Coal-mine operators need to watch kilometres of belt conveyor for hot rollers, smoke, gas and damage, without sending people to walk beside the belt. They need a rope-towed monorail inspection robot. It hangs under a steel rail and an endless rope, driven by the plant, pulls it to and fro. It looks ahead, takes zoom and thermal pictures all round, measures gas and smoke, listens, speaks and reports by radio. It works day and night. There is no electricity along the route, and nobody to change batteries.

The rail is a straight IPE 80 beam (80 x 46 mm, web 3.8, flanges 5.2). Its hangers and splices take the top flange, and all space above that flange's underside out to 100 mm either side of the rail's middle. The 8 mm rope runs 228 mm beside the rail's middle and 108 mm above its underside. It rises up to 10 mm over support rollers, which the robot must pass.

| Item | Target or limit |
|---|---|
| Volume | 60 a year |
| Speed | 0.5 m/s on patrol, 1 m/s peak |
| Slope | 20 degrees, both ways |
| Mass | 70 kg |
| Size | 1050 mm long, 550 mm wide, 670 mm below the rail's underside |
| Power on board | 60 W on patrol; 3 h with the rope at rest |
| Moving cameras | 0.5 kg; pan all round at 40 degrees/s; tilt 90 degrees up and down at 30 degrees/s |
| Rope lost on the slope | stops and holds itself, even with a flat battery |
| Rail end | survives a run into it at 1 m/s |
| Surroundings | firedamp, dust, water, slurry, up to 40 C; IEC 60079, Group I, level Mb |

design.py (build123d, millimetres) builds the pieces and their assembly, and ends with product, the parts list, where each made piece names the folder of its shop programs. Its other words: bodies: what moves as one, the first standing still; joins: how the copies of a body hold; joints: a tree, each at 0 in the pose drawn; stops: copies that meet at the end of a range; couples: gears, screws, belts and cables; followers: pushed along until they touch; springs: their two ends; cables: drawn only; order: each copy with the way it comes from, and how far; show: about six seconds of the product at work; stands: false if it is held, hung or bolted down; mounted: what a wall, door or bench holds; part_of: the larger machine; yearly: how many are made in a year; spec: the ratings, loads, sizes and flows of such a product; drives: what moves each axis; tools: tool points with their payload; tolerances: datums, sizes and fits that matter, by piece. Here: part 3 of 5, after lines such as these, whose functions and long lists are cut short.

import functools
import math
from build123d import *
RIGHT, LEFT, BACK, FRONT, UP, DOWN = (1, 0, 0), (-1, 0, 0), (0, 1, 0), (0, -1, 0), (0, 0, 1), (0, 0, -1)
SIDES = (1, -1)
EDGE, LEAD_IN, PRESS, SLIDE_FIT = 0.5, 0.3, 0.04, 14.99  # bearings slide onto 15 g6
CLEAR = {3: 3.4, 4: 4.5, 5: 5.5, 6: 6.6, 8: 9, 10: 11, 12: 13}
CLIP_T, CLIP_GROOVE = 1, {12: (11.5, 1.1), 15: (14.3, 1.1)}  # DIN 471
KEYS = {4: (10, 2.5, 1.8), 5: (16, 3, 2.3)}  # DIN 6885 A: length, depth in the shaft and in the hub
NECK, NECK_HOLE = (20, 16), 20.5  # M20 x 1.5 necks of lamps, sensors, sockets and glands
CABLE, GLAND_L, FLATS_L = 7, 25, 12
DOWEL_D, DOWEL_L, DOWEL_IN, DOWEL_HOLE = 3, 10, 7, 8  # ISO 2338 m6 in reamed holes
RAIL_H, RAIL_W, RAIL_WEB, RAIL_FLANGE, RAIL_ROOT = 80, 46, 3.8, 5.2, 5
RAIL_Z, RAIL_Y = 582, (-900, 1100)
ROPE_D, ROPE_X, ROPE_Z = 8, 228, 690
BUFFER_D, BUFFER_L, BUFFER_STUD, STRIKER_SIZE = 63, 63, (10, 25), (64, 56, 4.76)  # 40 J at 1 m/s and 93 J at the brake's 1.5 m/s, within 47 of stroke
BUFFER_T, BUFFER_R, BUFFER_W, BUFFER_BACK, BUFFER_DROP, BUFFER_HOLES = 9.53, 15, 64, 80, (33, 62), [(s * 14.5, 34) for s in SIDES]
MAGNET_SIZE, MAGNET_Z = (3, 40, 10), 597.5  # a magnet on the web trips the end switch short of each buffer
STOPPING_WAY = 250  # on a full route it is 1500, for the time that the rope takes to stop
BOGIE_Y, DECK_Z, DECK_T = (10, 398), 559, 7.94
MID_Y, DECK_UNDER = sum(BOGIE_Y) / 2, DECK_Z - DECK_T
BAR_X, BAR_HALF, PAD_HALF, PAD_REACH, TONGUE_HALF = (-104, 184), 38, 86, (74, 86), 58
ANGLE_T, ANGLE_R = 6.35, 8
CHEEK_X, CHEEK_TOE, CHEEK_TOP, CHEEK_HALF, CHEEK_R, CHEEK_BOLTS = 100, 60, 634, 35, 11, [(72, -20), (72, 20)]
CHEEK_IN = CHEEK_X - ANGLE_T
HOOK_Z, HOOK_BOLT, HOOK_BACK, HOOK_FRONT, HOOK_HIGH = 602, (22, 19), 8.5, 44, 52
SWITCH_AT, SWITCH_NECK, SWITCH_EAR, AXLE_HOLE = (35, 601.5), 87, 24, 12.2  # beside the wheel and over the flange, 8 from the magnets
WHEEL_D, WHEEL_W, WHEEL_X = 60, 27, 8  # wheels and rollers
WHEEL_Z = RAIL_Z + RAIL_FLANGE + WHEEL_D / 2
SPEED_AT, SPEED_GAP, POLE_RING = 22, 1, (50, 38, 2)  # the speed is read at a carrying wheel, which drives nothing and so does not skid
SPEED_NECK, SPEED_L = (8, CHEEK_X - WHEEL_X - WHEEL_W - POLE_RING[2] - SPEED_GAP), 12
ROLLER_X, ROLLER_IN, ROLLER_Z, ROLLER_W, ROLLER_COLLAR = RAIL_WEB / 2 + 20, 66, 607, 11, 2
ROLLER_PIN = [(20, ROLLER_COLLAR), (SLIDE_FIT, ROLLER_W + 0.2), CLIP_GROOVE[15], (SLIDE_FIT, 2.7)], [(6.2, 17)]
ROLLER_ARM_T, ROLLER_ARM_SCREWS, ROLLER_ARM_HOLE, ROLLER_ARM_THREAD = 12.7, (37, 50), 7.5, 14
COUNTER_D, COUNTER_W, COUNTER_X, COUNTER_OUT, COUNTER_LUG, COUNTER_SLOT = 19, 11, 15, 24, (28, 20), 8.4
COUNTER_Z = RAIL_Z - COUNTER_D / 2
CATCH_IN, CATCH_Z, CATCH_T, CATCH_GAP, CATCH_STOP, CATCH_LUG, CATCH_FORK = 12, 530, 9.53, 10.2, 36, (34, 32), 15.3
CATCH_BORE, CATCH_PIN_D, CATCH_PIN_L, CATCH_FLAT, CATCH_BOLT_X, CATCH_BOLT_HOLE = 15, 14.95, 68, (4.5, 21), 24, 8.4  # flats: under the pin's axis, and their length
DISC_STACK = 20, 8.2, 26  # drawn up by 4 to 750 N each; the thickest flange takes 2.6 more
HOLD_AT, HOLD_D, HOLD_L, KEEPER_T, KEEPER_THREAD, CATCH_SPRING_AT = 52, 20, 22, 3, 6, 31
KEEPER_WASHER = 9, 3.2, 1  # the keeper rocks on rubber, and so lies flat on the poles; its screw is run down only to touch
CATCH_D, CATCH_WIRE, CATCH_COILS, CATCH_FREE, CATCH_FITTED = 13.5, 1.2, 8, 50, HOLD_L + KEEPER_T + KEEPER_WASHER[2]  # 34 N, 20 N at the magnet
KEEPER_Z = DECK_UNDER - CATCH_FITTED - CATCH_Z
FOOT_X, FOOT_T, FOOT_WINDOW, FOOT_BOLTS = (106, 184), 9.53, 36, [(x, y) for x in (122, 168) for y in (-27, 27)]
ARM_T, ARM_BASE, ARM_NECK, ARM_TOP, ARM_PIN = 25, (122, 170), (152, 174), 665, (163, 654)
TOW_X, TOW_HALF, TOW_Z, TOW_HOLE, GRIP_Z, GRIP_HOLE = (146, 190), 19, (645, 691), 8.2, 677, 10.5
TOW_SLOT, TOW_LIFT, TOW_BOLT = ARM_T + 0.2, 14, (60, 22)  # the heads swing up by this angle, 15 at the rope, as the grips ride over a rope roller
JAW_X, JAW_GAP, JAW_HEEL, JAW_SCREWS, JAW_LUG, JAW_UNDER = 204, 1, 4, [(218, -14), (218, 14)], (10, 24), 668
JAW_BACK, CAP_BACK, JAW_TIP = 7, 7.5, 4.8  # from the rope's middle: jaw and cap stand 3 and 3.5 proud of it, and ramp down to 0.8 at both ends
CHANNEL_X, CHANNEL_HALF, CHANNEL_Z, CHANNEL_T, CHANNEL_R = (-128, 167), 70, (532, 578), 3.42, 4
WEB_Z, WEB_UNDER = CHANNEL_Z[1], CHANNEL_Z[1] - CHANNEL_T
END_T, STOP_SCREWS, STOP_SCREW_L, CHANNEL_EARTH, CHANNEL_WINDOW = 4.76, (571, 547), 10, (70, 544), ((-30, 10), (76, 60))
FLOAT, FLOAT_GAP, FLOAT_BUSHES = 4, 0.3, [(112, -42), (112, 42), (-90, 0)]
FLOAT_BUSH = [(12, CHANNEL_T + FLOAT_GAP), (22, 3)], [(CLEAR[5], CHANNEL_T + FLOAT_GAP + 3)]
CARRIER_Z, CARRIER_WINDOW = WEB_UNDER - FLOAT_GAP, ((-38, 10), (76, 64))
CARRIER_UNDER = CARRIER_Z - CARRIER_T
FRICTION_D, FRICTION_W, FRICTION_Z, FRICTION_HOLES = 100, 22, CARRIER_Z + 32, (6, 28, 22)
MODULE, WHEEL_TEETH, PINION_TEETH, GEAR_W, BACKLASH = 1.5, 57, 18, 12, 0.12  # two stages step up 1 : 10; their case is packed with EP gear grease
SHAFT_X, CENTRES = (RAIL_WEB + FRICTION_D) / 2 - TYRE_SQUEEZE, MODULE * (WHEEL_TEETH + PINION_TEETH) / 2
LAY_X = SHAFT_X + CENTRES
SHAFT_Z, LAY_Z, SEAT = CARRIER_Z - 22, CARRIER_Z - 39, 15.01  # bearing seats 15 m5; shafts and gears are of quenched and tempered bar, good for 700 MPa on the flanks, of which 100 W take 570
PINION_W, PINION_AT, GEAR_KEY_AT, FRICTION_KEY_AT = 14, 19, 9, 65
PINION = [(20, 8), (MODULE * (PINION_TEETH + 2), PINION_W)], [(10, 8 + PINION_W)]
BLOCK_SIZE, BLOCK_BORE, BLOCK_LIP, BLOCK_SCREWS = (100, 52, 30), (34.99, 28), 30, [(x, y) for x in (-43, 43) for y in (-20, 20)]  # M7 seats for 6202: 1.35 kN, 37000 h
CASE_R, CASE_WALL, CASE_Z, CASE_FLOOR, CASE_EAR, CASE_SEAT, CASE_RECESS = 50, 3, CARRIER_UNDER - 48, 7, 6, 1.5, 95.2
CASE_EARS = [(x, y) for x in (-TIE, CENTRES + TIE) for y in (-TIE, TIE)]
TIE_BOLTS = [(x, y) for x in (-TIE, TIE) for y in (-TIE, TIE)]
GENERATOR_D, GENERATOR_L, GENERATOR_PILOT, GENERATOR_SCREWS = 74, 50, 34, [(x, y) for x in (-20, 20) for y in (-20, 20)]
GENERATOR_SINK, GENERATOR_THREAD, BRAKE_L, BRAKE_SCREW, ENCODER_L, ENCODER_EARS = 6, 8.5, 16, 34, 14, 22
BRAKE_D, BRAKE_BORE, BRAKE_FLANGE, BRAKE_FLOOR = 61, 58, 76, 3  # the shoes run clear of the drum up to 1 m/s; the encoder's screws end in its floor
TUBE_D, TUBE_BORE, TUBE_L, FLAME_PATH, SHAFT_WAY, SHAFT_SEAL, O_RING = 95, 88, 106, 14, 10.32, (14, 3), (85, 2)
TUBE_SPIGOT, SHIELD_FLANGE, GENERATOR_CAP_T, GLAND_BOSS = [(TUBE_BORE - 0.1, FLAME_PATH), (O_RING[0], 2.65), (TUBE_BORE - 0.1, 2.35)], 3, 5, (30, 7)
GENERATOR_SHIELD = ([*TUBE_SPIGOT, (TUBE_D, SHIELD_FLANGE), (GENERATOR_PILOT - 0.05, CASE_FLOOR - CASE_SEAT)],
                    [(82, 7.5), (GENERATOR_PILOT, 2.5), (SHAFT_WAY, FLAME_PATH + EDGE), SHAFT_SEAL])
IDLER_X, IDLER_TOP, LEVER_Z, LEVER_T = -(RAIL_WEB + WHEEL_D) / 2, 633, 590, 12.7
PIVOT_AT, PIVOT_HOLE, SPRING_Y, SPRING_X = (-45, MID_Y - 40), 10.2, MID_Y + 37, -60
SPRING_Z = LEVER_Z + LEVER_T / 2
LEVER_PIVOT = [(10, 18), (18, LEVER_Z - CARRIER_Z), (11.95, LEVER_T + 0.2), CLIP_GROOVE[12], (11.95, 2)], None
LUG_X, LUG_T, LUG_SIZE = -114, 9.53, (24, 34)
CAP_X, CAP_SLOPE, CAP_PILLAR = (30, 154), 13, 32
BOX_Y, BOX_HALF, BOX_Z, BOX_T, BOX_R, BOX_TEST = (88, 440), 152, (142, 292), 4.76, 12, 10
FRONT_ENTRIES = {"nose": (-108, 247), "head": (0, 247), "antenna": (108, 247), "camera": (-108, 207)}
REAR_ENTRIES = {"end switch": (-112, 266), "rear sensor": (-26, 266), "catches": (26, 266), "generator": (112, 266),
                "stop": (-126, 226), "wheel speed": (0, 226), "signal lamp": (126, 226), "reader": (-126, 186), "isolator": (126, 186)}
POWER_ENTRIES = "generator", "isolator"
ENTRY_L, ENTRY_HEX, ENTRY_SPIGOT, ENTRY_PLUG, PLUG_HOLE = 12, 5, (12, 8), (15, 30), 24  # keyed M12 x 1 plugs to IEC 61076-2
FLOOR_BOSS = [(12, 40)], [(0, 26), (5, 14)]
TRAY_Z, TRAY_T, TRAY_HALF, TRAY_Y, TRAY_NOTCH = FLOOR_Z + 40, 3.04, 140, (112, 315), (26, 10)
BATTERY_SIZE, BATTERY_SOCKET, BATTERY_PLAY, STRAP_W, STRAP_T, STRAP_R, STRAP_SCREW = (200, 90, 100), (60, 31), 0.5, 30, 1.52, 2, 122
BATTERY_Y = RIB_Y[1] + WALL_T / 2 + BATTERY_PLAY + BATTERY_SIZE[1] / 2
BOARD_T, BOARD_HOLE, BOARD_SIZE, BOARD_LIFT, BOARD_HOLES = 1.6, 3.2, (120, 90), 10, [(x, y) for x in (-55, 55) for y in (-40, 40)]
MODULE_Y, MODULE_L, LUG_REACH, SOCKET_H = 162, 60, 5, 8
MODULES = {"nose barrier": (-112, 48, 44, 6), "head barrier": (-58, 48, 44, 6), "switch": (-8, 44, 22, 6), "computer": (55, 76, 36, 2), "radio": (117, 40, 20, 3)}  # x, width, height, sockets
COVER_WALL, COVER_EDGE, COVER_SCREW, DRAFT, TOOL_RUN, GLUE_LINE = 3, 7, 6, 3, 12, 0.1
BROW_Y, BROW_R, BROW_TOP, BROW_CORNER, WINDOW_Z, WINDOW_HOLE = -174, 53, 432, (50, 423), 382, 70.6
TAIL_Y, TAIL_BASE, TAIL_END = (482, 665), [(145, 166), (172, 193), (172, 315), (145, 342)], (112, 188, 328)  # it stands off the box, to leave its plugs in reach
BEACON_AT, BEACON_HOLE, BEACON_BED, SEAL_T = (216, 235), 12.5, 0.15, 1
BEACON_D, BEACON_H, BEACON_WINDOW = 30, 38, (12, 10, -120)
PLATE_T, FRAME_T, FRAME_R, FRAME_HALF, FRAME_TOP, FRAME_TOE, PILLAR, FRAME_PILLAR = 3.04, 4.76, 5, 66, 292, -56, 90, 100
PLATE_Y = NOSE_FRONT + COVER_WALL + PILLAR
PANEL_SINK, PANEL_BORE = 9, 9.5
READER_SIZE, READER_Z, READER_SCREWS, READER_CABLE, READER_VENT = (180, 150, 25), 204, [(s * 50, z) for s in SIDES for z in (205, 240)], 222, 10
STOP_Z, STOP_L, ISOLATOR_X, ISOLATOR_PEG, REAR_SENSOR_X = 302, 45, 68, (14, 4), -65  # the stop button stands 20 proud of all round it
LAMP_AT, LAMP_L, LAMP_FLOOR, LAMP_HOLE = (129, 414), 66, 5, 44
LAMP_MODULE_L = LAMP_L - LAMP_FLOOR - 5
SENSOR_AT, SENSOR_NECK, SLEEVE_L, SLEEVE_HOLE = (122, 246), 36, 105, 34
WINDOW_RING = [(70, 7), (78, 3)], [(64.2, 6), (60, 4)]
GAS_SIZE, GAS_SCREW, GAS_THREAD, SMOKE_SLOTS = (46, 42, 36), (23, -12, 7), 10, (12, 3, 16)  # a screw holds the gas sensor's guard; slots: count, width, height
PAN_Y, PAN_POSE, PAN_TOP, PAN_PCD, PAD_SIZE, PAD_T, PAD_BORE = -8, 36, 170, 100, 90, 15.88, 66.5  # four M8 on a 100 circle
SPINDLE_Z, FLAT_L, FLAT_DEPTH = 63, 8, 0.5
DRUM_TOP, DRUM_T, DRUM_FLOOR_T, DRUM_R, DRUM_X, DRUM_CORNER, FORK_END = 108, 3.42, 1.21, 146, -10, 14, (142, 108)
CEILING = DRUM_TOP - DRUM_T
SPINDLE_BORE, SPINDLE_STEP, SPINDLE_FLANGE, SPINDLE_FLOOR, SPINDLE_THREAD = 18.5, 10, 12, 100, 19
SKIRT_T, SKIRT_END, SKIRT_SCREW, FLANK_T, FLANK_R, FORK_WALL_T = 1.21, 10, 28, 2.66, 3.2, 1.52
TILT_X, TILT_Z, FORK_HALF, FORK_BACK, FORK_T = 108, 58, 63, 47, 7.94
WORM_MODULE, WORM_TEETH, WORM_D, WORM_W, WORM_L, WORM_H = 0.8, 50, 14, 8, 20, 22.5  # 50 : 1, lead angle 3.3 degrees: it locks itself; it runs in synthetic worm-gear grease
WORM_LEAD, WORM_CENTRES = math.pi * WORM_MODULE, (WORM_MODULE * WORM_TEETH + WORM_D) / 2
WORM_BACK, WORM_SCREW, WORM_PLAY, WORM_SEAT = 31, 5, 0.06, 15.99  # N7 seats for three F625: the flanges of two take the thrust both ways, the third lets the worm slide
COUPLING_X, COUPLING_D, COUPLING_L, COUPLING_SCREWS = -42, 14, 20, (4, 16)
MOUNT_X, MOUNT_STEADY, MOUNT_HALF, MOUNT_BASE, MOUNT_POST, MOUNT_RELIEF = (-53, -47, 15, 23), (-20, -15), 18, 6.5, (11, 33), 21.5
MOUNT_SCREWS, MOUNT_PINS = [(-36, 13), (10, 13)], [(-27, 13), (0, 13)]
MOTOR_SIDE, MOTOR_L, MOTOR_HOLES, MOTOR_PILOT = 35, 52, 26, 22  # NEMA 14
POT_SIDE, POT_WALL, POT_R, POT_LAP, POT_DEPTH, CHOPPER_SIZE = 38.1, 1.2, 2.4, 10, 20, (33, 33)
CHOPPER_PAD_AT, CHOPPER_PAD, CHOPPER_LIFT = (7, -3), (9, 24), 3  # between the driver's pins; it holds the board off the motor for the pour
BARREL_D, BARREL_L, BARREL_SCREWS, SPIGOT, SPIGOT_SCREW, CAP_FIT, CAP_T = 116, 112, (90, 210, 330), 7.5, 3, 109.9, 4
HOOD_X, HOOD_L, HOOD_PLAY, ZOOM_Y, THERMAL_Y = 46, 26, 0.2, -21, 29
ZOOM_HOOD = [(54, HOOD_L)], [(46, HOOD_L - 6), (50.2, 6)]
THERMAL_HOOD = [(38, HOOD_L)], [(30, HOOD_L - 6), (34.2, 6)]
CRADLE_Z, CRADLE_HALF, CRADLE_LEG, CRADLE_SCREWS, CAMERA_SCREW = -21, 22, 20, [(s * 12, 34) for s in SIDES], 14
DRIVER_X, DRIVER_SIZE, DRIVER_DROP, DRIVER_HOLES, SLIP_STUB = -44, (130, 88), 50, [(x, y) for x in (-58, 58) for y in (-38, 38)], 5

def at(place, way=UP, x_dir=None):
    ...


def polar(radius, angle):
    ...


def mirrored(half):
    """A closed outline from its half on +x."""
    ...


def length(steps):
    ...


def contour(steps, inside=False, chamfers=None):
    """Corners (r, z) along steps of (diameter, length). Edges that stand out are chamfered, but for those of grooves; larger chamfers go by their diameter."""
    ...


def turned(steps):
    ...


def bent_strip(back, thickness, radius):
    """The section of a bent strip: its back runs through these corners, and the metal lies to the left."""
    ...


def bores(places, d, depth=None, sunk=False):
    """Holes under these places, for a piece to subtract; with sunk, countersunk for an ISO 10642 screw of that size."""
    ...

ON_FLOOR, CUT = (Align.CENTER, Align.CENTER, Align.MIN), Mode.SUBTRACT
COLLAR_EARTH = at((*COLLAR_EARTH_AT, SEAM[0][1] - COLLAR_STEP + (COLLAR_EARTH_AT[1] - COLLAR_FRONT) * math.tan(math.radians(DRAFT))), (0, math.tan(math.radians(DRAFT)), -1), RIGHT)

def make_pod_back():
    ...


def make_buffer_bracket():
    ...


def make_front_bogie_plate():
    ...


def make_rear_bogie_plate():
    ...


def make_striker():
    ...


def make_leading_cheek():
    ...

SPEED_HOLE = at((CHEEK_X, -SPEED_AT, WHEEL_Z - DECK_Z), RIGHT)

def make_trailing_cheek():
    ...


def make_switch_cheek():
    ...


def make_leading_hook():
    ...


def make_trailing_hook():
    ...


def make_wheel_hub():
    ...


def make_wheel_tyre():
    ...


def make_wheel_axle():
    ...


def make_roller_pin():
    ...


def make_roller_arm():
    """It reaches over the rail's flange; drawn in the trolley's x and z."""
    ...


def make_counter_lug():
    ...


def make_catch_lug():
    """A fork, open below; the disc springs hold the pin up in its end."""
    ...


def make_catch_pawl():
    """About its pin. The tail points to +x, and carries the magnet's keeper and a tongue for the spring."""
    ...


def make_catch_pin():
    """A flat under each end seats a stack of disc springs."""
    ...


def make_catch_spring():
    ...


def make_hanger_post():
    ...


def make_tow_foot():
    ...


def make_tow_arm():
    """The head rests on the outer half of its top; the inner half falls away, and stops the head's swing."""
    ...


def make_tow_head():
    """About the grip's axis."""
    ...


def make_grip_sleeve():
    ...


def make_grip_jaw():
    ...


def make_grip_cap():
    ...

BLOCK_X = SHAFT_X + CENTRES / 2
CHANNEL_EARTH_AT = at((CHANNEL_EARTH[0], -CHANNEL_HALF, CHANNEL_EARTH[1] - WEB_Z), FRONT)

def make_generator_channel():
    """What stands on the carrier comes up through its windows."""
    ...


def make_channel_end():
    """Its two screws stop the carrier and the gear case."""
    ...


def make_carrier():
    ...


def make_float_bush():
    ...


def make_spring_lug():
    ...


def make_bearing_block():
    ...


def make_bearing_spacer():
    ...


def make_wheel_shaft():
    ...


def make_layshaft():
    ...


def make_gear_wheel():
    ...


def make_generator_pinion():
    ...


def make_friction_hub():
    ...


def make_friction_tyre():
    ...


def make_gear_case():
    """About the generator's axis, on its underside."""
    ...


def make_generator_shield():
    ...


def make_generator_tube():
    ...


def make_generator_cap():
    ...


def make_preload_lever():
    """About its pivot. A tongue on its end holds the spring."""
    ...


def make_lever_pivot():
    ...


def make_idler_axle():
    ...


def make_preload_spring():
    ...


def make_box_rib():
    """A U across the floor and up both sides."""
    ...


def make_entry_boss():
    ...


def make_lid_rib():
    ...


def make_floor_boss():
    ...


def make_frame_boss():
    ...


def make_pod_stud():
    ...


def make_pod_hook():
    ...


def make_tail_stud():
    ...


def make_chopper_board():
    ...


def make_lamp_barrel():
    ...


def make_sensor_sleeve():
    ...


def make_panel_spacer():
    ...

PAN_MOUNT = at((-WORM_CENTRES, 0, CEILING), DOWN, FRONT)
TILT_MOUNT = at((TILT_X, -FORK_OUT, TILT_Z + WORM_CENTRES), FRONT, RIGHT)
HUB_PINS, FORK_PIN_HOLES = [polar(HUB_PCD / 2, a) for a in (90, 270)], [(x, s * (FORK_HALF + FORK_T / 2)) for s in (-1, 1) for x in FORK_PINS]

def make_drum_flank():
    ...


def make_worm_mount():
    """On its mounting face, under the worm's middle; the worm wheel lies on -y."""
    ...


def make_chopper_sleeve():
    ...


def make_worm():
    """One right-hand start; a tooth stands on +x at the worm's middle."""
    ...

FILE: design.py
def make_zoom_hood():
    return turned(ZOOM_HOOD)


def make_thermal_hood():
    return turned(THERMAL_HOOD)


CAMERA_SCREWS = [(s * CAMERA_SCREW, y) for y in (ZOOM_Y, THERMAL_Y) for s in SIDES]


def make_camera_cradle():
    """About the tilt axis."""
    half, low = BARREL_L / 2, CRADLE_Z - CRADLE_LEG
    with BuildPart() as p:
        extrude(Plane.YZ * bent_strip([(half, low), (half, CRADLE_Z), (-half, CRADLE_Z), (-half, low)], FLANK_T, FLANK_R), CRADLE_HALF, both=True)
        add(bores([(x, y, CRADLE_Z) for x, y in CAMERA_SCREWS], CLEAR[3], FLANK_T), mode=CUT)
        add(bores([at((x, s * half, -z), (0, s, 0)) for x, z in CRADLE_SCREWS for s in SIDES], 3, FLANK_T), mode=CUT)
    return p.part


# Standard parts

PITCH = {3: 0.5, 4: 0.7, 5: 0.8, 6: 1, 8: 1.25, 10: 1.5, 12: 1.75}
SOCKET = {3: (5.5, 2.5), 4: (7, 3), 5: (8.5, 4), 6: (10, 5), 8: (13, 6), 12: (18, 10)}  # head, key
BUTTON = {3: (5.7, 1.65, 2), 4: (7.6, 2.2, 2.5), 5: (9.5, 2.75, 3), 6: (10.5, 3.3, 4), 8: (14, 4.4, 5)}  # head, height, key
HEXAGON = {5: (8, 3.5, 4.7), 6: (10, 4, 5.2), 8: (13, 5.3, 6.8), 10: (16, 6.4, 8.4), 12: (18, 7.5, 10.8), 18: (24, 11.5, 15.8), 20: (30, 12.5, 18)}  # flats, head, nut
BEARINGS = {"6202": (15, 35, 11), "6903": (17, 30, 7), "6906": (30, 47, 9), "F625": (5, 16, 5), "LR202": (15, 40, 11)}


def hexagon(flats, z=0):
    with BuildSketch(Plane.XY.offset(z)) as outline:
        RegularPolygon(flats / 2, 6, major_radius=False)
    return outline.sketch


@functools.cache
def screw(kind, d, run):
    """ISO 4762, 7380, 10642, 4017 or 4026."""
    shank = [(d / 2, 0.1 * d - run), (0.4 * d, -run), (0, -run)]
    key = (SOCKET[d][1] if kind == 4762 else d / 2 if kind == 4026 else BUTTON.get(d, (0, 0, 0))[2])
    if kind == 4762:
        head = [(0, d), (0.45 * SOCKET[d][0], d), (SOCKET[d][0] / 2, 0.9 * d), (SOCKET[d][0] / 2, 0), (d / 2, 0)]
    elif kind == 7380:
        wide, high, _ = BUTTON[d]
        head = [(0, high), (0.22 * wide, high), (0.45 * wide, 0.4 * high), (wide / 2, 0.15 * high), (wide / 2, 0), (d / 2, 0)]
    elif kind == 10642:
        head = [(0, 0), (1.12 * d, 0), (d / 2, -0.62 * d)]
    else:
        head = [(0, 0), (d / 2, 0)]
    with BuildPart() as p:
        with BuildSketch(Plane.XZ):
            Polygon(*head, *shank, align=None)
        revolve(axis=Axis.Z)
        if kind == 4017:
            extrude(hexagon(HEXAGON[d][0]), HEXAGON[d][1])
        else:
            extrude(hexagon(key, head[0][1]), -0.4 * d, mode=CUT)
    return p.part


@functools.cache
def nut(d, kind=4032):
    """ISO 4032, thin ISO 4035, or ISO 7040 with a nylon insert."""
    flats, _, high = HEXAGON[d]
    high = d / 2 if kind == 4035 else high
    with BuildPart() as p:
        extrude(hexagon(flats), high)
        if kind == 10511:
            with Locations((0, 0, high)):
                Cone(0.47 * flats, 0.4 * flats, 0.3 * d, align=ON_FLOOR)
        Cylinder(d / 2, 4 * d, mode=CUT)
    return p.part


def ring(outer, inner, high, edge=0):
    with BuildPart() as p:
        Cylinder(outer / 2, high, align=ON_FLOOR)
        if inner:
            Cylinder(inner / 2, high, align=ON_FLOOR, mode=CUT)
        if edge:
            chamfer(p.edges().filter_by(GeomType.CIRCLE), edge)
    return p.part


@functools.cache
def bearing(name):
    """The inner ring, and the outer ring with its balls and seals."""
    bore, outer, width = BEARINGS[name]
    land = bore + 0.32 * (outer - bore) + (name == "6906")
    with BuildPart() as race:
        add(ring(outer, land + 0.5, width, 0.3))
        if name[0] == "F":
            add(ring(outer + 2, outer - 1, 1))
    return ring(land, bore, width, 0.3), race.part


def circlip(outer, inner, thickness=CLIP_T):
    with BuildPart() as p:
        add(ring(outer, inner, thickness))
        Box(outer, 3, 2 * thickness, align=(Align.MIN, Align.CENTER, Align.CENTER), mode=CUT)
    return p.part


def parallel_key(width):
    with BuildPart() as p:
        with BuildSketch(Plane.YZ):
            SlotOverall(KEYS[width][0], width, rotation=90)
        extrude(amount=width)
    return p.part


def hex_pillar(d, flats, run, stud=0):
    """Tapped at the top; below, tapped too or with a stud."""
    with BuildPart() as p:
        extrude(hexagon(flats), run)
        add(bores([(0, 0, run)], d, min(3 * d, run - 2)), mode=CUT)
        add(bores([at((0, 0, 0), UP if stud else DOWN)], d, stud or 3 * d), mode=Mode.ADD if stud else CUT)
    return p.part


# Bought units

def make_rail():
    half, web, top = RAIL_W / 2, RAIL_WEB / 2, RAIL_H - RAIL_FLANGE
    with BuildPart() as p:
        with BuildSketch(Plane.XZ.offset(-RAIL_Y[1])) as section:
            Polygon(*mirrored([(half, 0), (half, RAIL_FLANGE), (web, RAIL_FLANGE), (web, top), (half, top), (half, RAIL_H)]), align=None)
            fillet(section.vertices().filter_by(lambda v: abs(v.X) < half / 2), RAIL_ROOT)
        extrude(amount=RAIL_Y[1] - RAIL_Y[0])
        add(bores([(x, end - s * (BUFFER_BACK - y), RAIL_FLANGE) for x, y in BUFFER_HOLES for end, s in zip(RAIL_Y, (-1, 1))], CLEAR[6], RAIL_FLANGE), mode=CUT)
    return p.part


def necked(steps, neck=NECK, bore=0):
    """A round unit on z = 0, with its threaded neck below."""
    with BuildPart() as p:
        with BuildSketch(Plane.XZ):
            with Locations((0, -neck[1])):
                Polygon(*contour([neck, *steps]), (bore / 2, neck[1] + length(steps)), (bore / 2, 0), align=None)
        revolve(axis=Axis.Z)
    return p.part


def make_gland():
    with BuildPart() as p:
        add(necked([(22, GLAND_L)]))
        fillet(p.edges().filter_by(GeomType.CIRCLE).group_by(Axis.Z)[-1], 0.5)
        extrude(hexagon(24), 5)
        extrude(hexagon(24, 9), 10)
        Cylinder(CABLE / 2 + 0.1, 100, mode=CUT)
    return p.part


def make_socket(spigot=ENTRY_SPIGOT):
    with BuildPart() as p:
        add(necked([(spigot[0], ENTRY_HEX + spigot[1])]))
        extrude(hexagon(24), ENTRY_HEX)
    return p.part


def make_plug(size=ENTRY_PLUG, spigot=ENTRY_SPIGOT):
    with BuildPart() as p:
        add(ring(size[0], 0, size[1], EDGE))
        Cylinder(spigot[0] / 2, spigot[1] + 1, align=ON_FLOOR, mode=CUT)
    return p.part


def make_chopper_pad():
    with BuildPart() as p:
        with Locations(CHOPPER_PAD_AT):
            Box(*CHOPPER_PAD, CHOPPER_LIFT, align=ON_FLOOR)
    return p.part


def make_potting():
    """On the motor's back. It fills the sleeve, all round the chopper board and its parts."""
    with BuildPart() as p:
        with BuildSketch():
            RectangleRounded(POT_SIDE - 2 * POT_WALL, POT_SIDE - 2 * POT_WALL, POT_R - POT_WALL)
        extrude(amount=POT_DEPTH)
        add(make_chopper_pad(), mode=CUT)
        with Locations((0, 0, CHOPPER_LIFT)):
            Box(*CHOPPER_SIZE, BOARD_T, align=ON_FLOOR, mode=CUT)
    return p.part

def make_catch_magnet():
    """On its pole face."""
    with BuildPart() as p:
        add(ring(HOLD_D, 0, HOLD_L, LEAD_IN))
        add(bores([(0, 0, HOLD_L)], 4, 8), mode=CUT)
    return p.part


def make_keeper():
    with BuildPart() as p:
        add(ring(HOLD_D, 0, KEEPER_T, LEAD_IN))
        add(bores([(0, 0, KEEPER_T)], 3, KEEPER_T, sunk=True), mode=CUT)
    return p.part


def make_coupling():
    with BuildPart() as p:
        add(ring(COUPLING_D, 5.02, COUPLING_L, LEAD_IN))
        add(bores([at((COUPLING_D / 2, 0, z), RIGHT) for z in COUPLING_SCREWS], 3, COUPLING_D / 2), mode=CUT)
    return p.part


def make_stop_button():
    with BuildPart() as p:
        add(necked([(30, 12), (22, STOP_L - 28)], (NECK[0], 40)))
        add(bores([(0, 0, STOP_L)], 40, 16))
        fillet(p.edges().group_by(Axis.Z)[-1], 10)
    return p.part


def make_isolator():
    """A peg keeps it from turning in the cover."""
    with BuildPart() as p:
        add(necked([(36, 10)], (NECK[0], 40)))
        add(bores([(0, -ISOLATOR_PEG[0], 0)], ISOLATOR_PEG[1], COVER_WALL - EDGE))
        with BuildSketch(Plane.XY.offset(10)):
            SlotOverall(34, 10)
        extrude(amount=14)
    return p.part


def grommet(hole, wall, bore):
    """For a wall that starts on z = 0."""
    with BuildPart() as p:
        with BuildSketch(Plane.XZ):
            with Locations((0, -2.5)):
                Polygon(*contour([(hole + 4, 2.5), (hole, wall), (hole + 4, 2.5)]), (bore / 2, wall + 5), (bore / 2, 0), align=None)
        revolve(axis=Axis.Z)
    return p.part


def make_end_switch():
    with BuildPart() as p:
        add(necked([(12, 16)], (12, SWITCH_NECK)))
        extrude(hexagon(17), 4)
    return p.part


def make_speed_sensor():
    with BuildPart() as p:
        add(necked([(SPEED_NECK[0], SPEED_L)], SPEED_NECK))
        extrude(hexagon(13), 4)
    return p.part


def make_generator():
    with BuildPart() as p:
        add(bores([(0, 0, 0)], GENERATOR_D, GENERATOR_L))
        Cylinder(GENERATOR_PILOT / 2 - 0.02, 2, align=ON_FLOOR)
        Cylinder(10.4 / 2, 200, mode=CUT)
        for d, depth in ((CLEAR[4], GENERATOR_L), (8, GENERATOR_SINK)):
            add(bores([at((x, y, -GENERATOR_L), DOWN) for x, y in GENERATOR_SCREWS], d, depth), mode=CUT)
        add(bores([at((0, s * BRAKE_SCREW, -GENERATOR_L), DOWN) for s in SIDES], 3, 8), mode=CUT)
    return p.part


def flatted_shaft(d, below, above, flat):
    with BuildPart() as p:
        add(bores([(0, 0, above)], d, below + above))
        with Locations((d / 2 - FLAT_DEPTH, 0, above)):
            Box(d, d, flat, align=(Align.MIN, Align.CENTER, Align.MAX), mode=CUT)
    return p.part


def make_brake_drum():
    with BuildPart() as p:
        add(bores([(0, 0, 0)], BRAKE_D, BRAKE_L))
        add(bores([(0, 0, 0)], BRAKE_FLANGE, 3))
        add(bores([(0, 0, 0)], BRAKE_BORE, BRAKE_L - BRAKE_FLOOR), mode=CUT)
        Cylinder(6, 100, mode=CUT)
        add(bores([(-BRAKE_SCREW - 1, 0, 0)], 8, 3), mode=CUT)
        add(bores([(0, s * BRAKE_SCREW, 0) for s in SIDES], CLEAR[3], 3), mode=CUT)
        add(bores([at((0, s * ENCODER_EARS, -BRAKE_L), DOWN) for s in SIDES], 3, BRAKE_FLOOR), mode=CUT)
    return p.part


def encoder(ears, bore, high):
    with BuildPart() as p:
        Cylinder(ears - 5, high, align=ON_FLOOR)
        with BuildSketch():
            SlotCenterToCenter(2 * ears, 9, rotation=90)
            with Locations((0, ears), (0, -ears)):
                Circle(CLEAR[3] / 2, mode=CUT)
        extrude(amount=2)
        Cylinder(bore / 2 + 3.3, high, align=ON_FLOOR, mode=CUT)
    return p.part


def lugged(size, sockets=0):
    """A boxed unit with a lug at each end, and a row of keyed sockets on top."""
    with BuildPart() as p:
        Box(*size, align=ON_FLOOR)
        fillet(p.edges().filter_by(Axis.Z), 2)
        with BuildSketch():
            SlotCenterToCenter(size[1] + 2 * LUG_REACH, 8, rotation=90)
            with GridLocations(0, size[1] + 2 * LUG_REACH, 1, 2):
                Circle(CLEAR[3] / 2, mode=CUT)
        extrude(amount=2)
        if sockets:
            with Locations((0, 0, size[2])), GridLocations(0, size[1] / (sockets + 1), 1, sockets):
                Cylinder(4, SOCKET_H, align=ON_FLOOR)
    return p.part


def module(name):
    _, wide, high, sockets = MODULES[name]
    return lugged((wide, MODULE_L, high), sockets)


def make_battery():
    """With a webbing loop on top, to lift it by."""
    with BuildPart() as p:
        Box(*BATTERY_SIZE, align=ON_FLOOR)
        fillet(p.edges(), 5)
        with Locations((*BATTERY_SOCKET, BATTERY_SIZE[2])):
            Box(24, 16, SOCKET_H, align=ON_FLOOR)
        with BuildSketch(Plane.XZ.offset(STRAP_W / 2 + 4)):
            with Locations((0, BATTERY_SIZE[2])):
                RectangleRounded(110, 28, 10)
                RectangleRounded(106, 24, 8, mode=CUT)
        extrude(amount=16)
    return p.part


def panel(size, holes):
    with BuildPart() as p:
        with BuildSketch():
            RectangleRounded(*size[:2], 8)
        extrude(amount=size[2])
        fillet(p.edges().group_by(Axis.Z)[-1], 5)
        add(bores([(x, y, size[2]) for x, y in holes], CLEAR[5], size[2]), mode=CUT)
        add(bores([(x, y, size[2]) for x, y in holes], PANEL_BORE, PANEL_SINK), mode=CUT)
    return p.part


def make_gas_sensor():
    with BuildPart() as p:
        add(necked([(24, 2)]))
        with Locations((0, 0, 2)):
            Box(*GAS_SIZE, align=ON_FLOOR)
        fillet(p.edges().filter_by(Axis.Z).filter_by(lambda e: e.length > 30), 5)
        with Locations((0, 0, 36)), GridLocations(20, 18, 2, 2):
            Cylinder(6, 2, align=ON_FLOOR, mode=CUT)
        add(bores([at(GAS_SCREW, RIGHT)], 4, GAS_THREAD), mode=CUT)
    return p.part


def make_smoke_sensor():
    with BuildPart() as p:
        add(necked([(24, 1)]))
        with Locations((0, 0, 1)):
            Cone(24, 28, 28, align=ON_FLOOR)
        with Locations((0, 0, 26)), PolarLocations(17, 8):
            Cylinder(4, 3, align=ON_FLOOR, mode=CUT)
        with Locations((0, 0, 17)), PolarLocations(27, SMOKE_SLOTS[0]):
            Box(8, *SMOKE_SLOTS[1:], mode=CUT)
    return p.part


def make_signal_lamp():
    """A dome, with the round window of its light sensor at the foot."""
    with BuildPart() as p:
        add(necked([(BEACON_D, 1)], (12, 12)))
        Cylinder(BEACON_D / 2, BEACON_H, align=ON_FLOOR)
        fillet(p.edges().filter_by(GeomType.CIRCLE).group_by(Axis.Z)[-1], BEACON_D / 2 - 2)
        d, z, angle = BEACON_WINDOW
        add(bores([at((*polar(BEACON_D / 2, angle), z), (*polar(1, angle), 0))], d, 2), mode=CUT)
    return p.part


def make_lamp_module():
    """Four LEDs, each in a reflector cup."""
    with BuildPart() as p:
        add(ring(33.9, 0, LAMP_MODULE_L, 1))
        with Locations((0, 0, LAMP_MODULE_L)), PolarLocations(9, 4):
            Cone(2, 6, 8, align=(Align.CENTER, Align.CENTER, Align.MAX), mode=CUT)
    return p.part


def make_tag_reader():
    """With a breather in its lower edge."""
    with BuildPart() as p:
        add(panel(READER_SIZE, [(x, z - READER_Z) for x, z in READER_SCREWS]))
        add(bores([at((0, -READER_SIZE[1] / 2, READER_VENT), FRONT)], READER_VENT, 3), mode=CUT)
    return p.part


def make_stepper():
    with BuildPart() as p:
        Box(MOTOR_SIDE, MOTOR_SIDE, MOTOR_L, align=(Align.CENTER, Align.CENTER, Align.MAX))
        chamfer(p.edges().filter_by(Axis.Z), 3)
        Cylinder(MOTOR_PILOT / 2 - 0.03, 2, align=ON_FLOOR)
        add(bores([(0, 0, 2)], 5.4, MOTOR_L), mode=CUT)
        with GridLocations(MOTOR_HOLES, MOTOR_HOLES, 2, 2):
            Cylinder(3 / 2, 12, mode=CUT)
    return p.part


def make_lock_nut():
    with BuildPart() as p:
        add(ring(45, 30, 7, 0.5))
        with PolarLocations(45 / 2, 4):
            Box(4, 5, 20, mode=CUT)
    return p.part


def camera_block(back, front, width, high, lens):
    with BuildPart() as p:
        with Locations((back, 0, CRADLE_Z)):
            Box(front - back, width, high, align=(Align.MIN, Align.CENTER, Align.MIN))
        add(bores([at((HOOD_X - 2, 0, 0), RIGHT)], lens, HOOD_X - 2 - front))
        add(bores([at((s * CAMERA_SCREW, 0, CRADLE_Z), DOWN) for s in SIDES], 3, 6), mode=CUT)
    return p.part


# Where things stand

def upright(y):
    """For a plate drawn in x and z, with its back on y."""
    return at((0, y, 0), FRONT, RIGHT)


def meshed(turn, teeth, mate):
    """The turn of a gear on -x of another, which stands at this turn, so that their teeth mesh."""
    lead = (turn - 180 + 180 / teeth) % (360 / teeth) - 180 / teeth
    return 180 / mate - lead * teeth / mate


FLIP = Rot(180, 0, 0)
RAIL_ENDS = [Location((0, RAIL_Y[0] + BUFFER_BACK, RAIL_Z), (0, 0, 180)), Pos(0, RAIL_Y[1] - BUFFER_BACK, RAIL_Z)]
CORNERS = [(s, y, out) for y, out in zip(BOGIE_Y, (-1, 1)) for s in SIDES]
CHEEKS = [Location((0, y, DECK_Z), (0, 0, 90 - 90 * s)) for s, y, _ in CORNERS]
HOOKS = [at((s * CHEEK_IN, y + out * HOOK_BOLT[0], HOOK_Z), (0, 0, s * out), (s, 0, 0)) for s, y, out in CORNERS]
WHEELS = [at((s * WHEEL_X, y, WHEEL_Z), (s, 0, 0)) for s, y, _ in CORNERS] + [at((IDLER_X, MID_Y, IDLER_TOP), DOWN)]
ROLLERS = [Pos(s * ROLLER_X, y - out * ROLLER_IN, ROLLER_Z) for s, y, out in CORNERS]
ROLLER_FEET = [at((s * x, y - out * ROLLER_IN, DECK_UNDER), DOWN) for s, y, out in CORNERS for x in ROLLER_ARM_SCREWS]
COUNTERS = [at((s * (COUNTER_X + COUNTER_W / 2 + 1), y + out * COUNTER_OUT, COUNTER_Z), (-s, 0, 0)) for s, y, out in CORNERS]
CATCHES = [at((0, y + inward * CATCH_IN, CATCH_Z), (inward, 0, 0), (0, inward, 0)) for y, inward in zip(BOGIE_Y, SIDES)]
KEEPER_SEATS, CATCH_SPRINGS = [[Pos(0, y + inward * (CATCH_IN + along), CATCH_Z + KEEPER_Z) for y, inward in zip(BOGIE_Y, SIDES)] for along in (HOLD_AT, CATCH_SPRING_AT)]
KEEPERS = [seat * Pos(0, 0, KEEPER_WASHER[2]) for seat in KEEPER_SEATS]
DISC_STACKS = [at((s * CATCH_BOLT_X, y - out * CATCH_IN, CATCH_Z - CATCH_FLAT[0]), DOWN) for s, y, out in CORNERS]
SPEED_SENSOR = CHEEKS[2] * SPEED_HOLE
STRIKERS = [at((0, BOGIE_Y[0] - BAR_HALF, RAIL_Z - BUFFER_DROP[0]), FRONT, RIGHT), at((0, BOGIE_Y[1] + PAD_REACH[1], RAIL_Z - BUFFER_DROP[0]), BACK, LEFT)]
END_SWITCH = at((-CHEEK_X, BOGIE_Y[0] + SWITCH_AT[0], SWITCH_AT[1]), LEFT)
TRAVEL = [end + s * (BUFFER_BACK + BUFFER_L + STRIKER_SIZE[2]) - striker.position.Y for end, s, striker in zip(RAIL_Y, SIDES, STRIKERS)]
MAGNETS = [Pos(-(RAIL_WEB + MAGNET_SIZE[0]) / 2, END_SWITCH.position.Y + end + s * STOPPING_WAY, MAGNET_Z) for end, s in zip(TRAVEL, SIDES)]
LAY_TURN = 180 / PINION_TEETH
MAIN, LAY = Pos(SHAFT_X, MID_Y, 0), Location((LAY_X, MID_Y, 0), (0, 0, LAY_TURN))
SHIELD_Z, TUBE_Z = [CASE_Z + CASE_SEAT - SHIELD_FLANGE - drop for drop in (length(TUBE_SPIGOT), TUBE_L)]
GENERATOR_Z, O_RING_IN = SHIELD_Z + GENERATOR_SHIELD[1][0][1], TUBE_SPIGOT[2][1] + TUBE_SPIGOT[1][1] / 2
ROTOR = MAIN * Location((0, 0, GENERATOR_Z), (0, 0, meshed(LAY_TURN, WHEEL_TEETH, PINION_TEETH)))
PINION_Z = LAY_Z + 2 - 8 - GENERATOR_Z
BRAKE_Z, GLAND_Z = GENERATOR_Z - GENERATOR_L, TUBE_Z - GENERATOR_CAP_T - GLAND_BOSS[1]
SHAFT_BEARINGS = [shaft * Pos(0, 0, CARRIER_Z + z) for shaft in (MAIN, LAY) for z in (0, BLOCK_BORE[1] - BEARINGS["6202"][2])]
LUG_BACK = LUG_X - LUG_T
EARTHS = [(Pos(0, MID_Y, WEB_Z) * CHANNEL_EARTH_AT, CHANNEL_T), (COLLAR_EARTH, COVER_WALL)]
ENTRIES = {name: at((x, y, z), way) for entries, y, way in ((FRONT_ENTRIES, BOX_Y[0], FRONT), (REAR_ENTRIES, BOX_Y[1], BACK)) for name, (x, z) in entries.items()}
MOUTHS = {**{name: entry * Pos(0, 0, ENTRY_L) for name, entry in ENTRIES.items()}, "spindle": Pos(0, PAN_Y, SPINDLE_Z + SPINDLE_FLOOR), "cap": MAIN * at((0, 0, GLAND_Z), DOWN)}
GLANDS = {name: MOUTHS[name] for name in ("cap", *POWER_ENTRIES)}
SOCKETS = {name: place for name, place in MOUTHS.items() if name not in (*GLANDS, "antenna")}
TRAY_TOP, PLATE_BACK = TRAY_Z + TRAY_T, PLATE_Y + PLATE_T
BOARD_Z = TRAY_TOP + BOARD_LIFT
STRAP_SCREWS, BATTERY_STOPS = [(s * STRAP_SCREW, BATTERY_Y) for s in SIDES], [(s * 70, BATTERY_Y + BATTERY_SIZE[1] / 2 + BATTERY_PLAY + FLOOR_BOSS[0][0][0] / 2) for s in SIDES]
LAMPS, SLEEVES = [[at((s * x, PLATE_Y + NECK[1], z), FRONT) for s in SIDES] for x, z in (LAMP_AT, SENSOR_AT)]
WINDOW = at((0, BROW_Y + WINDOW_RING[0][0][1], WINDOW_Z), FRONT)
STOP, ISOLATOR, REAR_SENSOR = [at((x, TAIL_Y[1], STOP_Z), BACK, LEFT) for x in (0, ISOLATOR_X, REAR_SENSOR_X)]
UNDER_COVER = Pos(0, 0, -COVER_WALL) * FLIP
HEAD = Location((0, PAN_Y, 0), (0, 0, PAN_POSE))
TILT = HEAD * Pos(TILT_X, 0, TILT_Z)
MOUNTS = [HEAD * PAN_MOUNT, HEAD * TILT_MOUNT]
MOTORS = [mount * at((MOUNT_X[0], 0, WORM_H), RIGHT, FRONT) for mount in MOUNTS]
POTS = [motor * at((0, 0, -MOTOR_L), DOWN, LEFT) for motor in MOTORS]
WORMS = [mount * at((-WORM_BACK, 0, WORM_H), RIGHT, FRONT) for mount in MOUNTS]
COUPLINGS = [mount * at((COUPLING_X, 0, WORM_H), RIGHT, FRONT) for mount in MOUNTS]
WORM_BEARINGS = [mount * at((x, 0, WORM_H), way) for mount in MOUNTS for x, way in ((MOUNT_X[2] - 1, RIGHT), (MOUNT_X[3] + 1, LEFT), (MOUNT_STEADY[0] - 1, RIGHT))]
WORM_WHEELS = [mount * at((0, -WORM_CENTRES, z), UP, BACK) for mount, z in zip(MOUNTS, (-DRUM_T, 1))]
FORK = [TILT * at((0, -FORK_HALF, 0), FRONT, RIGHT), TILT * at((0, FORK_HALF, 0), BACK, RIGHT)]
CAPS = [TILT * at((0, s * (BARREL_L / 2 - SPIGOT), 0), (0, s, 0), (s, 0, 0)) for s in (-1, 1)]
HOODS = [TILT * at((HOOD_X, y, 0), RIGHT) for y in (ZOOM_Y, THERMAL_Y)]
DOWELS = [*[HEAD * at((x, y, DRUM_TOP + DOWEL_IN), DOWN) for x, y in HUB_PINS], *[HEAD * Pos(x, y, CEILING - DOWEL_IN) for x, y in FORK_PIN_HOLES],
          *[mount * Pos(x, y, DOWEL_IN - DOWEL_L) for mount in MOUNTS for x, y in MOUNT_PINS]]
DRIVER = HEAD * at((DRIVER_X, 0, CEILING - DRIVER_DROP), DOWN, RIGHT)

if __name__ == "__main__":
    buffer_bracket, buffer, leading_cheek = make_buffer_bracket(), necked([(BUFFER_D, BUFFER_L)], BUFFER_STUD), make_leading_cheek()
    leading_hook, trailing_hook, striker, pod_hook = make_leading_hook(), make_trailing_hook(), make_striker(), make_pod_hook()
    catch_lug, catch_pawl, catch_pin, catch_spring = make_catch_lug(), make_catch_pawl(), make_catch_pin(), make_catch_spring()
    catch_magnet, keeper, float_bush, coupling, dowel = make_catch_magnet(), make_keeper(), make_float_bush(), make_coupling(), ring(DOWEL_D, 0, DOWEL_L, LEAD_IN)
    box_rib, lid_rib, entry_boss, entry_socket, entry_plug = make_box_rib(), make_lid_rib(), make_entry_boss(), make_socket(), make_plug()
    wheel_hub, wheel_tyre, wheel_axle, roller_pin, hanger_post = make_wheel_hub(), make_wheel_tyre(), make_wheel_axle(), make_roller_pin(), make_hanger_post()
    tow_foot, tow_arm, tow_head, grip_sleeve, grip_jaw, grip_cap = make_tow_foot(), make_tow_arm(), make_tow_head(), make_grip_sleeve(), make_grip_jaw(), make_grip_cap()
    bore_clip, clip_15, clip_12 = circlip(37, 30, 1.5), circlip(20, CLIP_GROOVE[15][0]), circlip(17, CLIP_GROOVE[12][0])
    gear_wheel, gear_key, bearing_spacer, barrier = make_gear_wheel(), parallel_key(4), make_bearing_spacer(), module("nose barrier")
    floor_boss, frame_boss, pod_stud, tail_stud, pod_back = make_floor_boss(), make_frame_boss(), make_pod_stud(), make_tail_stud(), make_pod_back()
    cap_pillar, board_pillar, frame_pillar = hex_pillar(5, 8, CAP_PILLAR, 8), hex_pillar(3, 5.5, BOARD_LIFT, 5), hex_pillar(8, 13, FRAME_PILLAR, 14)
    pillar, driver_pillar, panel_spacer = hex_pillar(5, 10, PILLAR), hex_pillar(3, 5.5, DRIVER_DROP), make_panel_spacer()
    lamp_barrel, lamp_module, lamp_glass = make_lamp_barrel(), make_lamp_module(), ring(37.8, 0, 4, 0.3)
    sensor_sleeve, obstacle_sensor = make_sensor_sleeve(), necked([(26, 6), (18, 19)], (18, SENSOR_NECK))
    pod_washer, magnet = ring(10, 5, SEAL_T), Box(*MAGNET_SIZE)
    panel_plug, counter_lug, counter_stud = ring(PANEL_BORE + 0.4, 0, PANEL_SINK - 5.5, 0.3), make_counter_lug(), necked([(15, 0.9), (10, COUNTER_W + 0.2), (15, 0.9)], (8, 20))
    drum_flank, worm_mount, worm, stepper, stepper_shaft = make_drum_flank(), make_worm_mount(), make_worm(), make_stepper(), flatted_shaft(5, MOTOR_L - 3, 20, 15)
    roller_arm, disc_stack, gland, o_ring = make_roller_arm(), ring(*DISC_STACK), make_gland(), Torus(sum(O_RING) / 2, O_RING[1] / 2)
    chopper_sleeve, chopper_board, chopper_pad, potting = make_chopper_sleeve(), make_chopper_board(), make_chopper_pad(), make_potting()
    assembly = Compound(children=[
        Pos(0, 0, RAIL_Z) * make_rail(),  # Rail-1
        *[end * buffer_bracket for end in RAIL_ENDS],  # Buffer bracket
        *[end * at((0, 0, -BUFFER_DROP[0]), FRONT) * buffer for end in RAIL_ENDS],  # Buffer
        *[end * at((0, BUFFER_T, -BUFFER_DROP[0]), BACK) * nut(10, 10511) for end in RAIL_ENDS],  # Buffer nut
        *[end * at((x, y, -BUFFER_T), DOWN) * screw(4017, 6, 25) for end in RAIL_ENDS for x, y in BUFFER_HOLES],  # Rail bolt
        *[end * Pos(x, y, RAIL_FLANGE) * nut(6, 10511) for end in RAIL_ENDS for x, y in BUFFER_HOLES],  # Rail nut
        *[place * magnet for place in MAGNETS],  # End magnet
        at((ROPE_X, RAIL_Y[0], ROPE_Z), BACK) * ring(ROPE_D, 0, RAIL_Y[1] - RAIL_Y[0]),  # Rope-1

        Pos(0, MID_Y, WEB_Z) * make_generator_channel(),  # Generator channel-1
        Pos(0, BOGIE_Y[0], DECK_UNDER) * make_front_bogie_plate(),  # Front bogie plate-1
        Pos(0, BOGIE_Y[1], DECK_UNDER) * make_rear_bogie_plate(),  # Rear bogie plate-1
        at((CHANNEL_X[1], MID_Y, WEB_Z), RIGHT, BACK) * make_channel_end(),  # Channel end-1
        *[at((CHANNEL_X[1] + END_T, MID_Y, z), RIGHT) * screw(7380, 6, STOP_SCREW_L) for z in STOP_SCREWS],  # Stop screw
        *[place * screw(7380, 5, 12) for place, _ in EARTHS],  # Earth screw
        *[place * Pos(0, 0, -wall) * FLIP * nut(5, 10511) for place, wall in EARTHS],  # Earth nut
        *[place * striker for place in STRIKERS],  # Striker
        *[CHEEKS[k] * leading_cheek for k in (0, 3)],  # Leading cheek
        CHEEKS[1] * make_switch_cheek(),  # Switch cheek-1
        CHEEKS[2] * make_trailing_cheek(),  # Trailing cheek-1
        *[cheek * Pos(x, y, ANGLE_T) * screw(4762, 8, 14) for cheek in CHEEKS for x, y in CHEEK_BOLTS],  # Cheek screw
        *[HOOKS[k] * leading_hook for k in (0, 3)],  # Leading hook
        *[HOOKS[k] * trailing_hook for k in (1, 2)],  # Trailing hook
        *[hook * at((-ANGLE_T, 0, s * HOOK_BOLT[1]), LEFT) * screw(4017, 6, 20) for hook in HOOKS for s in SIDES],  # Hook bolt
        *[hook * at((ANGLE_T, 0, s * HOOK_BOLT[1]), RIGHT) * nut(6, 10511) for hook in HOOKS for s in SIDES],  # Hook nut
        *[wheel * wheel_hub for wheel in WHEELS],  # Wheel hub
        *[wheel * wheel_tyre for wheel in WHEELS],  # Wheel tyre
        *[wheel * Pos(0, 0, z) * bearing("6202")[0] for wheel in WHEELS for z in (2, 13)],  # Wheel inner ring
        *[wheel * Pos(0, 0, z) * bearing("6202")[1] for wheel in WHEELS for z in (2, 13)],  # Wheel outer ring
        *[wheel * Pos(0, 0, 24) * bore_clip for wheel in WHEELS],  # Hub clip
        *[wheel * Pos(0, 0, 2 - CLIP_T) * clip_15 for wheel in WHEELS],  # Axle clip
        *[wheel * Pos(0, 0, -2) * wheel_axle for wheel in WHEELS[:4]],  # Wheel axle
        *[wheel * Pos(0, 0, CHEEK_X - WHEEL_X) * nut(12, 10511) for wheel in WHEELS[:4]],  # Axle nut
        WHEELS[2] * Pos(0, 0, WHEEL_W) * ring(*POLE_RING),  # Pole ring-1
        SPEED_SENSOR * make_speed_sensor(),  # Speed sensor-1
        *[at((0, y - out * ROLLER_IN, 0), (0, -s, 0), (s, 0, 0)) * roller_arm for s, y, out in CORNERS],  # Roller arm
        *[foot * ring(12, 6.4, 1.6) for foot in ROLLER_FEET],  # Roller arm washer
        *[foot * Pos(0, 0, 1.6) * screw(4762, 6, 20) for foot in ROLLER_FEET],  # Roller arm screw
        *[roller * Pos(0, 0, -ROLLER_COLLAR) * roller_pin for roller in ROLLERS],  # Roller pin
        *[roller * Pos(0, 0, length(ROLLER_PIN[0]) - ROLLER_COLLAR) * screw(4762, 6, 30) for roller in ROLLERS],  # Roller screw
        *[roller * bearing("LR202")[0] for roller in ROLLERS],  # Roller inner ring
        *[roller * bearing("LR202")[1] for roller in ROLLERS],  # Guide roller
        *[roller * Pos(0, 0, ROLLER_W + 0.2) * clip_15 for roller in ROLLERS],  # Roller clip
        *[at((place.position.X, place.position.Y, DECK_Z), (s, 0, 0), (0, s, 0)) * counter_lug for place, (s, _, _) in zip(COUNTERS, CORNERS)],  # Counter lug
        *[place * counter_stud for place in COUNTERS],  # Counter stud
        *[place * Pos(0, 0, 1) * ring(COUNTER_D, 10.1, COUNTER_W, 0.3) for place in COUNTERS],  # Counter roller
        *[place * Pos(0, 0, -LUG_T) * FLIP * ring(16, 8.4, 1.6) for place in COUNTERS],  # Counter washer
        *[place * Pos(0, 0, -LUG_T - 1.6) * FLIP * nut(8) for place in COUNTERS],  # Counter nut
        END_SWITCH * make_end_switch(),  # End switch-1
        END_SWITCH * Pos(0, 0, -ANGLE_T) * FLIP * nut(12, 4035),  # End switch nut-1
        *[at((s * CATCH_GAP / 2, y - out * CATCH_IN, DECK_UNDER), (s, 0, 0), (0, -s, 0)) * catch_lug for s, y, out in CORNERS],  # Catch lug
        *[catch * catch_pawl for catch in CATCHES],  # Catch pawl
        *[catch * Pos(0, 0, -CATCH_PIN_L / 2) * catch_pin for catch in CATCHES],  # Catch pin
        *[Pos(stack.position.X, stack.position.Y, DECK_Z) * screw(4762, 8, 70) for stack in DISC_STACKS],  # Catch bolt
        *[stack * disc_stack for stack in DISC_STACKS],  # Disc stack
        *[stack * Pos(0, 0, DISC_STACK[2]) * nut(8, 10511) for stack in DISC_STACKS],  # Catch nut
        *[place * catch_spring for place in CATCH_SPRINGS],  # Catch spring
        *[place * Pos(0, 0, CATCH_FITTED) * FLIP * screw(4762, 6, 8) for place in CATCH_SPRINGS],  # Spring peg
        *[seat * ring(*KEEPER_WASHER) for seat in KEEPER_SEATS],  # Keeper washer
        *[place * keeper for place in KEEPERS],  # Keeper
        *[place * Pos(0, 0, KEEPER_T) * screw(10642, 3, 8) for place in KEEPERS],  # Keeper screw

        *[place * Pos(0, 0, KEEPER_T) * catch_magnet for place in KEEPERS],  # Catch magnet
        *[place * Pos(0, 0, CATCH_FITTED + DECK_T) * screw(4762, 4, 14) for place in KEEPER_SEATS],  # Magnet screw

        *[Pos(0, y, DECK_Z) * tow_foot for y in BOGIE_Y],  # Tow foot
        *[at((0, y, DECK_Z + FOOT_T), FRONT, RIGHT) * tow_arm for y in BOGIE_Y],  # Tow arm
        *[Pos(x, b + y, DECK_Z + FOOT_T) * screw(4017, 10, 30) for b in BOGIE_Y for x, y in FOOT_BOLTS],  # Foot bolt
        *[at((x, b + y, DECK_UNDER), DOWN) * nut(10, 10511) for b in BOGIE_Y for x, y in FOOT_BOLTS],  # Foot nut
        *[Pos(0, y, GRIP_Z) * tow_head for y in BOGIE_Y],  # Tow head
        *[at((ARM_PIN[0], y - TOW_HALF, ARM_PIN[1]), FRONT) * screw(4017, 8, TOW_BOLT[0]) for y in BOGIE_Y],  # Tow bolt
        *[at((ARM_PIN[0], y + TOW_HALF, ARM_PIN[1]), BACK) * ring(16, 8.4, 1.6) for y in BOGIE_Y],  # Tow washer
        *[at((ARM_PIN[0], y + TOW_HALF + 1.6, ARM_PIN[1]), BACK) * nut(8, 10511) for y in BOGIE_Y],  # Tow nut
        *[at((TOW_X[1], y, GRIP_Z), RIGHT) * grip_sleeve for y in BOGIE_Y],  # Grip sleeve
        *[at((TOW_X[0], y, GRIP_Z), LEFT) * ring(20, 10.5, 2) for y in BOGIE_Y],  # Grip washer
        *[at((TOW_X[0] - 2, y, GRIP_Z), LEFT) * screw(4017, 10, 70) for y in BOGIE_Y],  # Grip bolt
        *[Pos(ROPE_X, y, ROPE_Z) * grip_jaw for y in BOGIE_Y],  # Grip jaw
        *[Pos(ROPE_X, y, ROPE_Z) * grip_cap for y in BOGIE_Y],  # Grip cap
        *[Pos(x, b + y, ROPE_Z + CAP_BACK) * screw(10642, 6, 14) for b in BOGIE_Y for x, y in JAW_SCREWS],  # Grip screw

        Pos(0, MID_Y, CARRIER_Z) * make_carrier(),  # Carrier-1
        at((LUG_BACK, SPRING_Y, CARRIER_Z), RIGHT, BACK) * make_spring_lug(),  # Spring lug-1
        *[Pos(x, MID_Y + y, CARRIER_Z) * float_bush for x, y in FLOAT_BUSHES],  # Float bush
        *[Pos(x, MID_Y + y, CARRIER_Z + length(FLOAT_BUSH[0])) * screw(4762, 5, 12) for x, y in FLOAT_BUSHES],  # Float screw
        Pos(BLOCK_X, MID_Y, CARRIER_Z) * make_bearing_block(),  # Bearing block-1
        *[at((BLOCK_X + x, MID_Y + y, CARRIER_UNDER), DOWN) * screw(10642, 5, 16) for x, y in BLOCK_SCREWS],  # Block screw
        *[seat * bearing("6202")[0] for seat in SHAFT_BEARINGS],  # Shaft inner ring
        *[seat * bearing("6202")[1] for seat in SHAFT_BEARINGS],  # Shaft outer ring
        *[seat * Pos(0, 0, BEARINGS["6202"][2]) * bearing_spacer for seat in SHAFT_BEARINGS[::2]],  # Bearing spacer
        MAIN * Pos(0, 0, SHAFT_Z) * make_wheel_shaft(),  # Wheel shaft-1
        LAY * Pos(0, 0, LAY_Z) * make_layshaft(),  # Layshaft-1
        *[shaft * Pos(0, 0, z + 3) * gear_wheel for shaft, z in ((MAIN, SHAFT_Z), (LAY, LAY_Z))],  # Gear wheel
        *[shaft * Pos(6 - KEYS[4][1], 0, z + GEAR_KEY_AT) * gear_key for shaft, z in ((MAIN, SHAFT_Z), (LAY, LAY_Z))],  # Gear key
        *[shaft * Pos(0, 0, z + 3 - CLIP_T) * clip_12 for shaft, z in ((MAIN, SHAFT_Z), (LAY, LAY_Z))],  # Gear clip
        *[shaft * Pos(0, 0, z) * clip_15 for shaft, z in ((MAIN, CARRIER_Z - CLIP_T), (MAIN, FRICTION_Z + FRICTION_W), (LAY, CARRIER_Z + BLOCK_BORE[1]))],  # Shaft clip
        MAIN * Pos(0, 0, FRICTION_Z) * make_friction_hub(),  # Friction hub-1
        MAIN * Pos(0, 0, FRICTION_Z) * make_friction_tyre(),  # Friction tyre-1
        MAIN * Pos(7.5 - KEYS[5][1], 0, SHAFT_Z + FRICTION_KEY_AT) * parallel_key(5),  # Friction key-1
        MAIN * Pos(0, 0, CASE_Z) * make_gear_case(),  # Gear case-1
        *[MAIN * Pos(x, y, CARRIER_Z) * screw(10642, 5, 16) for x, y in CASE_EARS],  # Case screw
        MAIN * Pos(0, 0, SHIELD_Z) * make_generator_shield(),  # Generator shield-1
        MAIN * at((0, 0, CASE_Z + CASE_FLOOR), DOWN) * ring(SHAFT_SEAL[0] + 0.2, 10, SHAFT_SEAL[1], LEAD_IN),  # Generator seal-1
        *[MAIN * Pos(0, 0, TUBE_Z + z) * o_ring for z in (TUBE_L - O_RING_IN, O_RING_IN)],  # Generator O-ring
        MAIN * Pos(0, 0, GENERATOR_Z) * make_generator(),  # Generator stator-1
        ROTOR * flatted_shaft(10, GENERATOR_L + BRAKE_L + ENCODER_L, PINION_Z + length(PINION[0]), length(PINION[0])),  # Generator rotor-1
        *[MAIN * at((x, y, BRAKE_Z + GENERATOR_SINK), DOWN) * screw(4762, 4, 50) for x, y in GENERATOR_SCREWS],  # Generator screw
        ROTOR * Pos(0, 0, PINION_Z) * make_generator_pinion(),  # Generator pinion-1
        ROTOR * at((5 - FLAT_DEPTH + 6, 0, PINION_Z + 4), RIGHT) * screw(4026, 4, 6),  # Pinion set screw-1
        MAIN * Pos(0, 0, BRAKE_Z) * make_brake_drum(),  # Brake drum-1
        MAIN * Pos(0, 0, BRAKE_Z - BRAKE_L + 4) * ring(BRAKE_BORE - 1, 10 - PRESS / 2, BRAKE_L - 5),  # Brake shoes-1
        *[MAIN * at((0, s * BRAKE_SCREW, BRAKE_Z - 3), DOWN) * screw(4762, 3, 8) for s in SIDES],  # Brake screw
        MAIN * at((0, 0, BRAKE_Z - BRAKE_L), DOWN, RIGHT) * encoder(ENCODER_EARS, 10, ENCODER_L),  # Travel encoder-1
        MAIN * at((0, 0, BRAKE_Z - BRAKE_L - 1), DOWN) * ring(16, 10 + PRESS, ENCODER_L - 1),  # Travel encoder hub-1
        *[MAIN * at((0, s * ENCODER_EARS, BRAKE_Z - BRAKE_L - 2), DOWN) * screw(4762, 3, 5) for s in SIDES],  # Travel encoder screw
        MAIN * Pos(0, 0, TUBE_Z) * make_generator_tube(),  # Generator tube-1
        *[place * gland for place in GLANDS.values()],  # Gland
        MAIN * Pos(0, 0, GLAND_Z) * make_generator_cap(),  # Generator cap-1
        *[MAIN * at((x, y, TUBE_Z - GENERATOR_CAP_T), DOWN) * screw(4762, 5, 120) for x, y in TIE_BOLTS],  # Tie screw
        Pos(*PIVOT_AT, CARRIER_Z - LEVER_PIVOT[0][0][1]) * make_lever_pivot(),  # Lever pivot-1
        at((*PIVOT_AT, CARRIER_UNDER), DOWN) * nut(10, 10511),  # Pivot nut-1
        Pos(*PIVOT_AT, LEVER_Z + LEVER_T + 0.2) * clip_12,  # Pivot clip-1
        Pos(*PIVOT_AT, LEVER_Z) * make_preload_lever(),  # Preload lever-1
        Pos(*PIVOT_AT, LEVER_Z) * ring(14 + PRESS, 12, 12, 0.3),  # Lever bush-1
        WHEELS[4] * Pos(0, 0, -2) * make_idler_axle(),  # Idler axle-1
        at((SPRING_X, SPRING_Y, SPRING_Z), LEFT) * make_preload_spring(),  # Preload spring-1
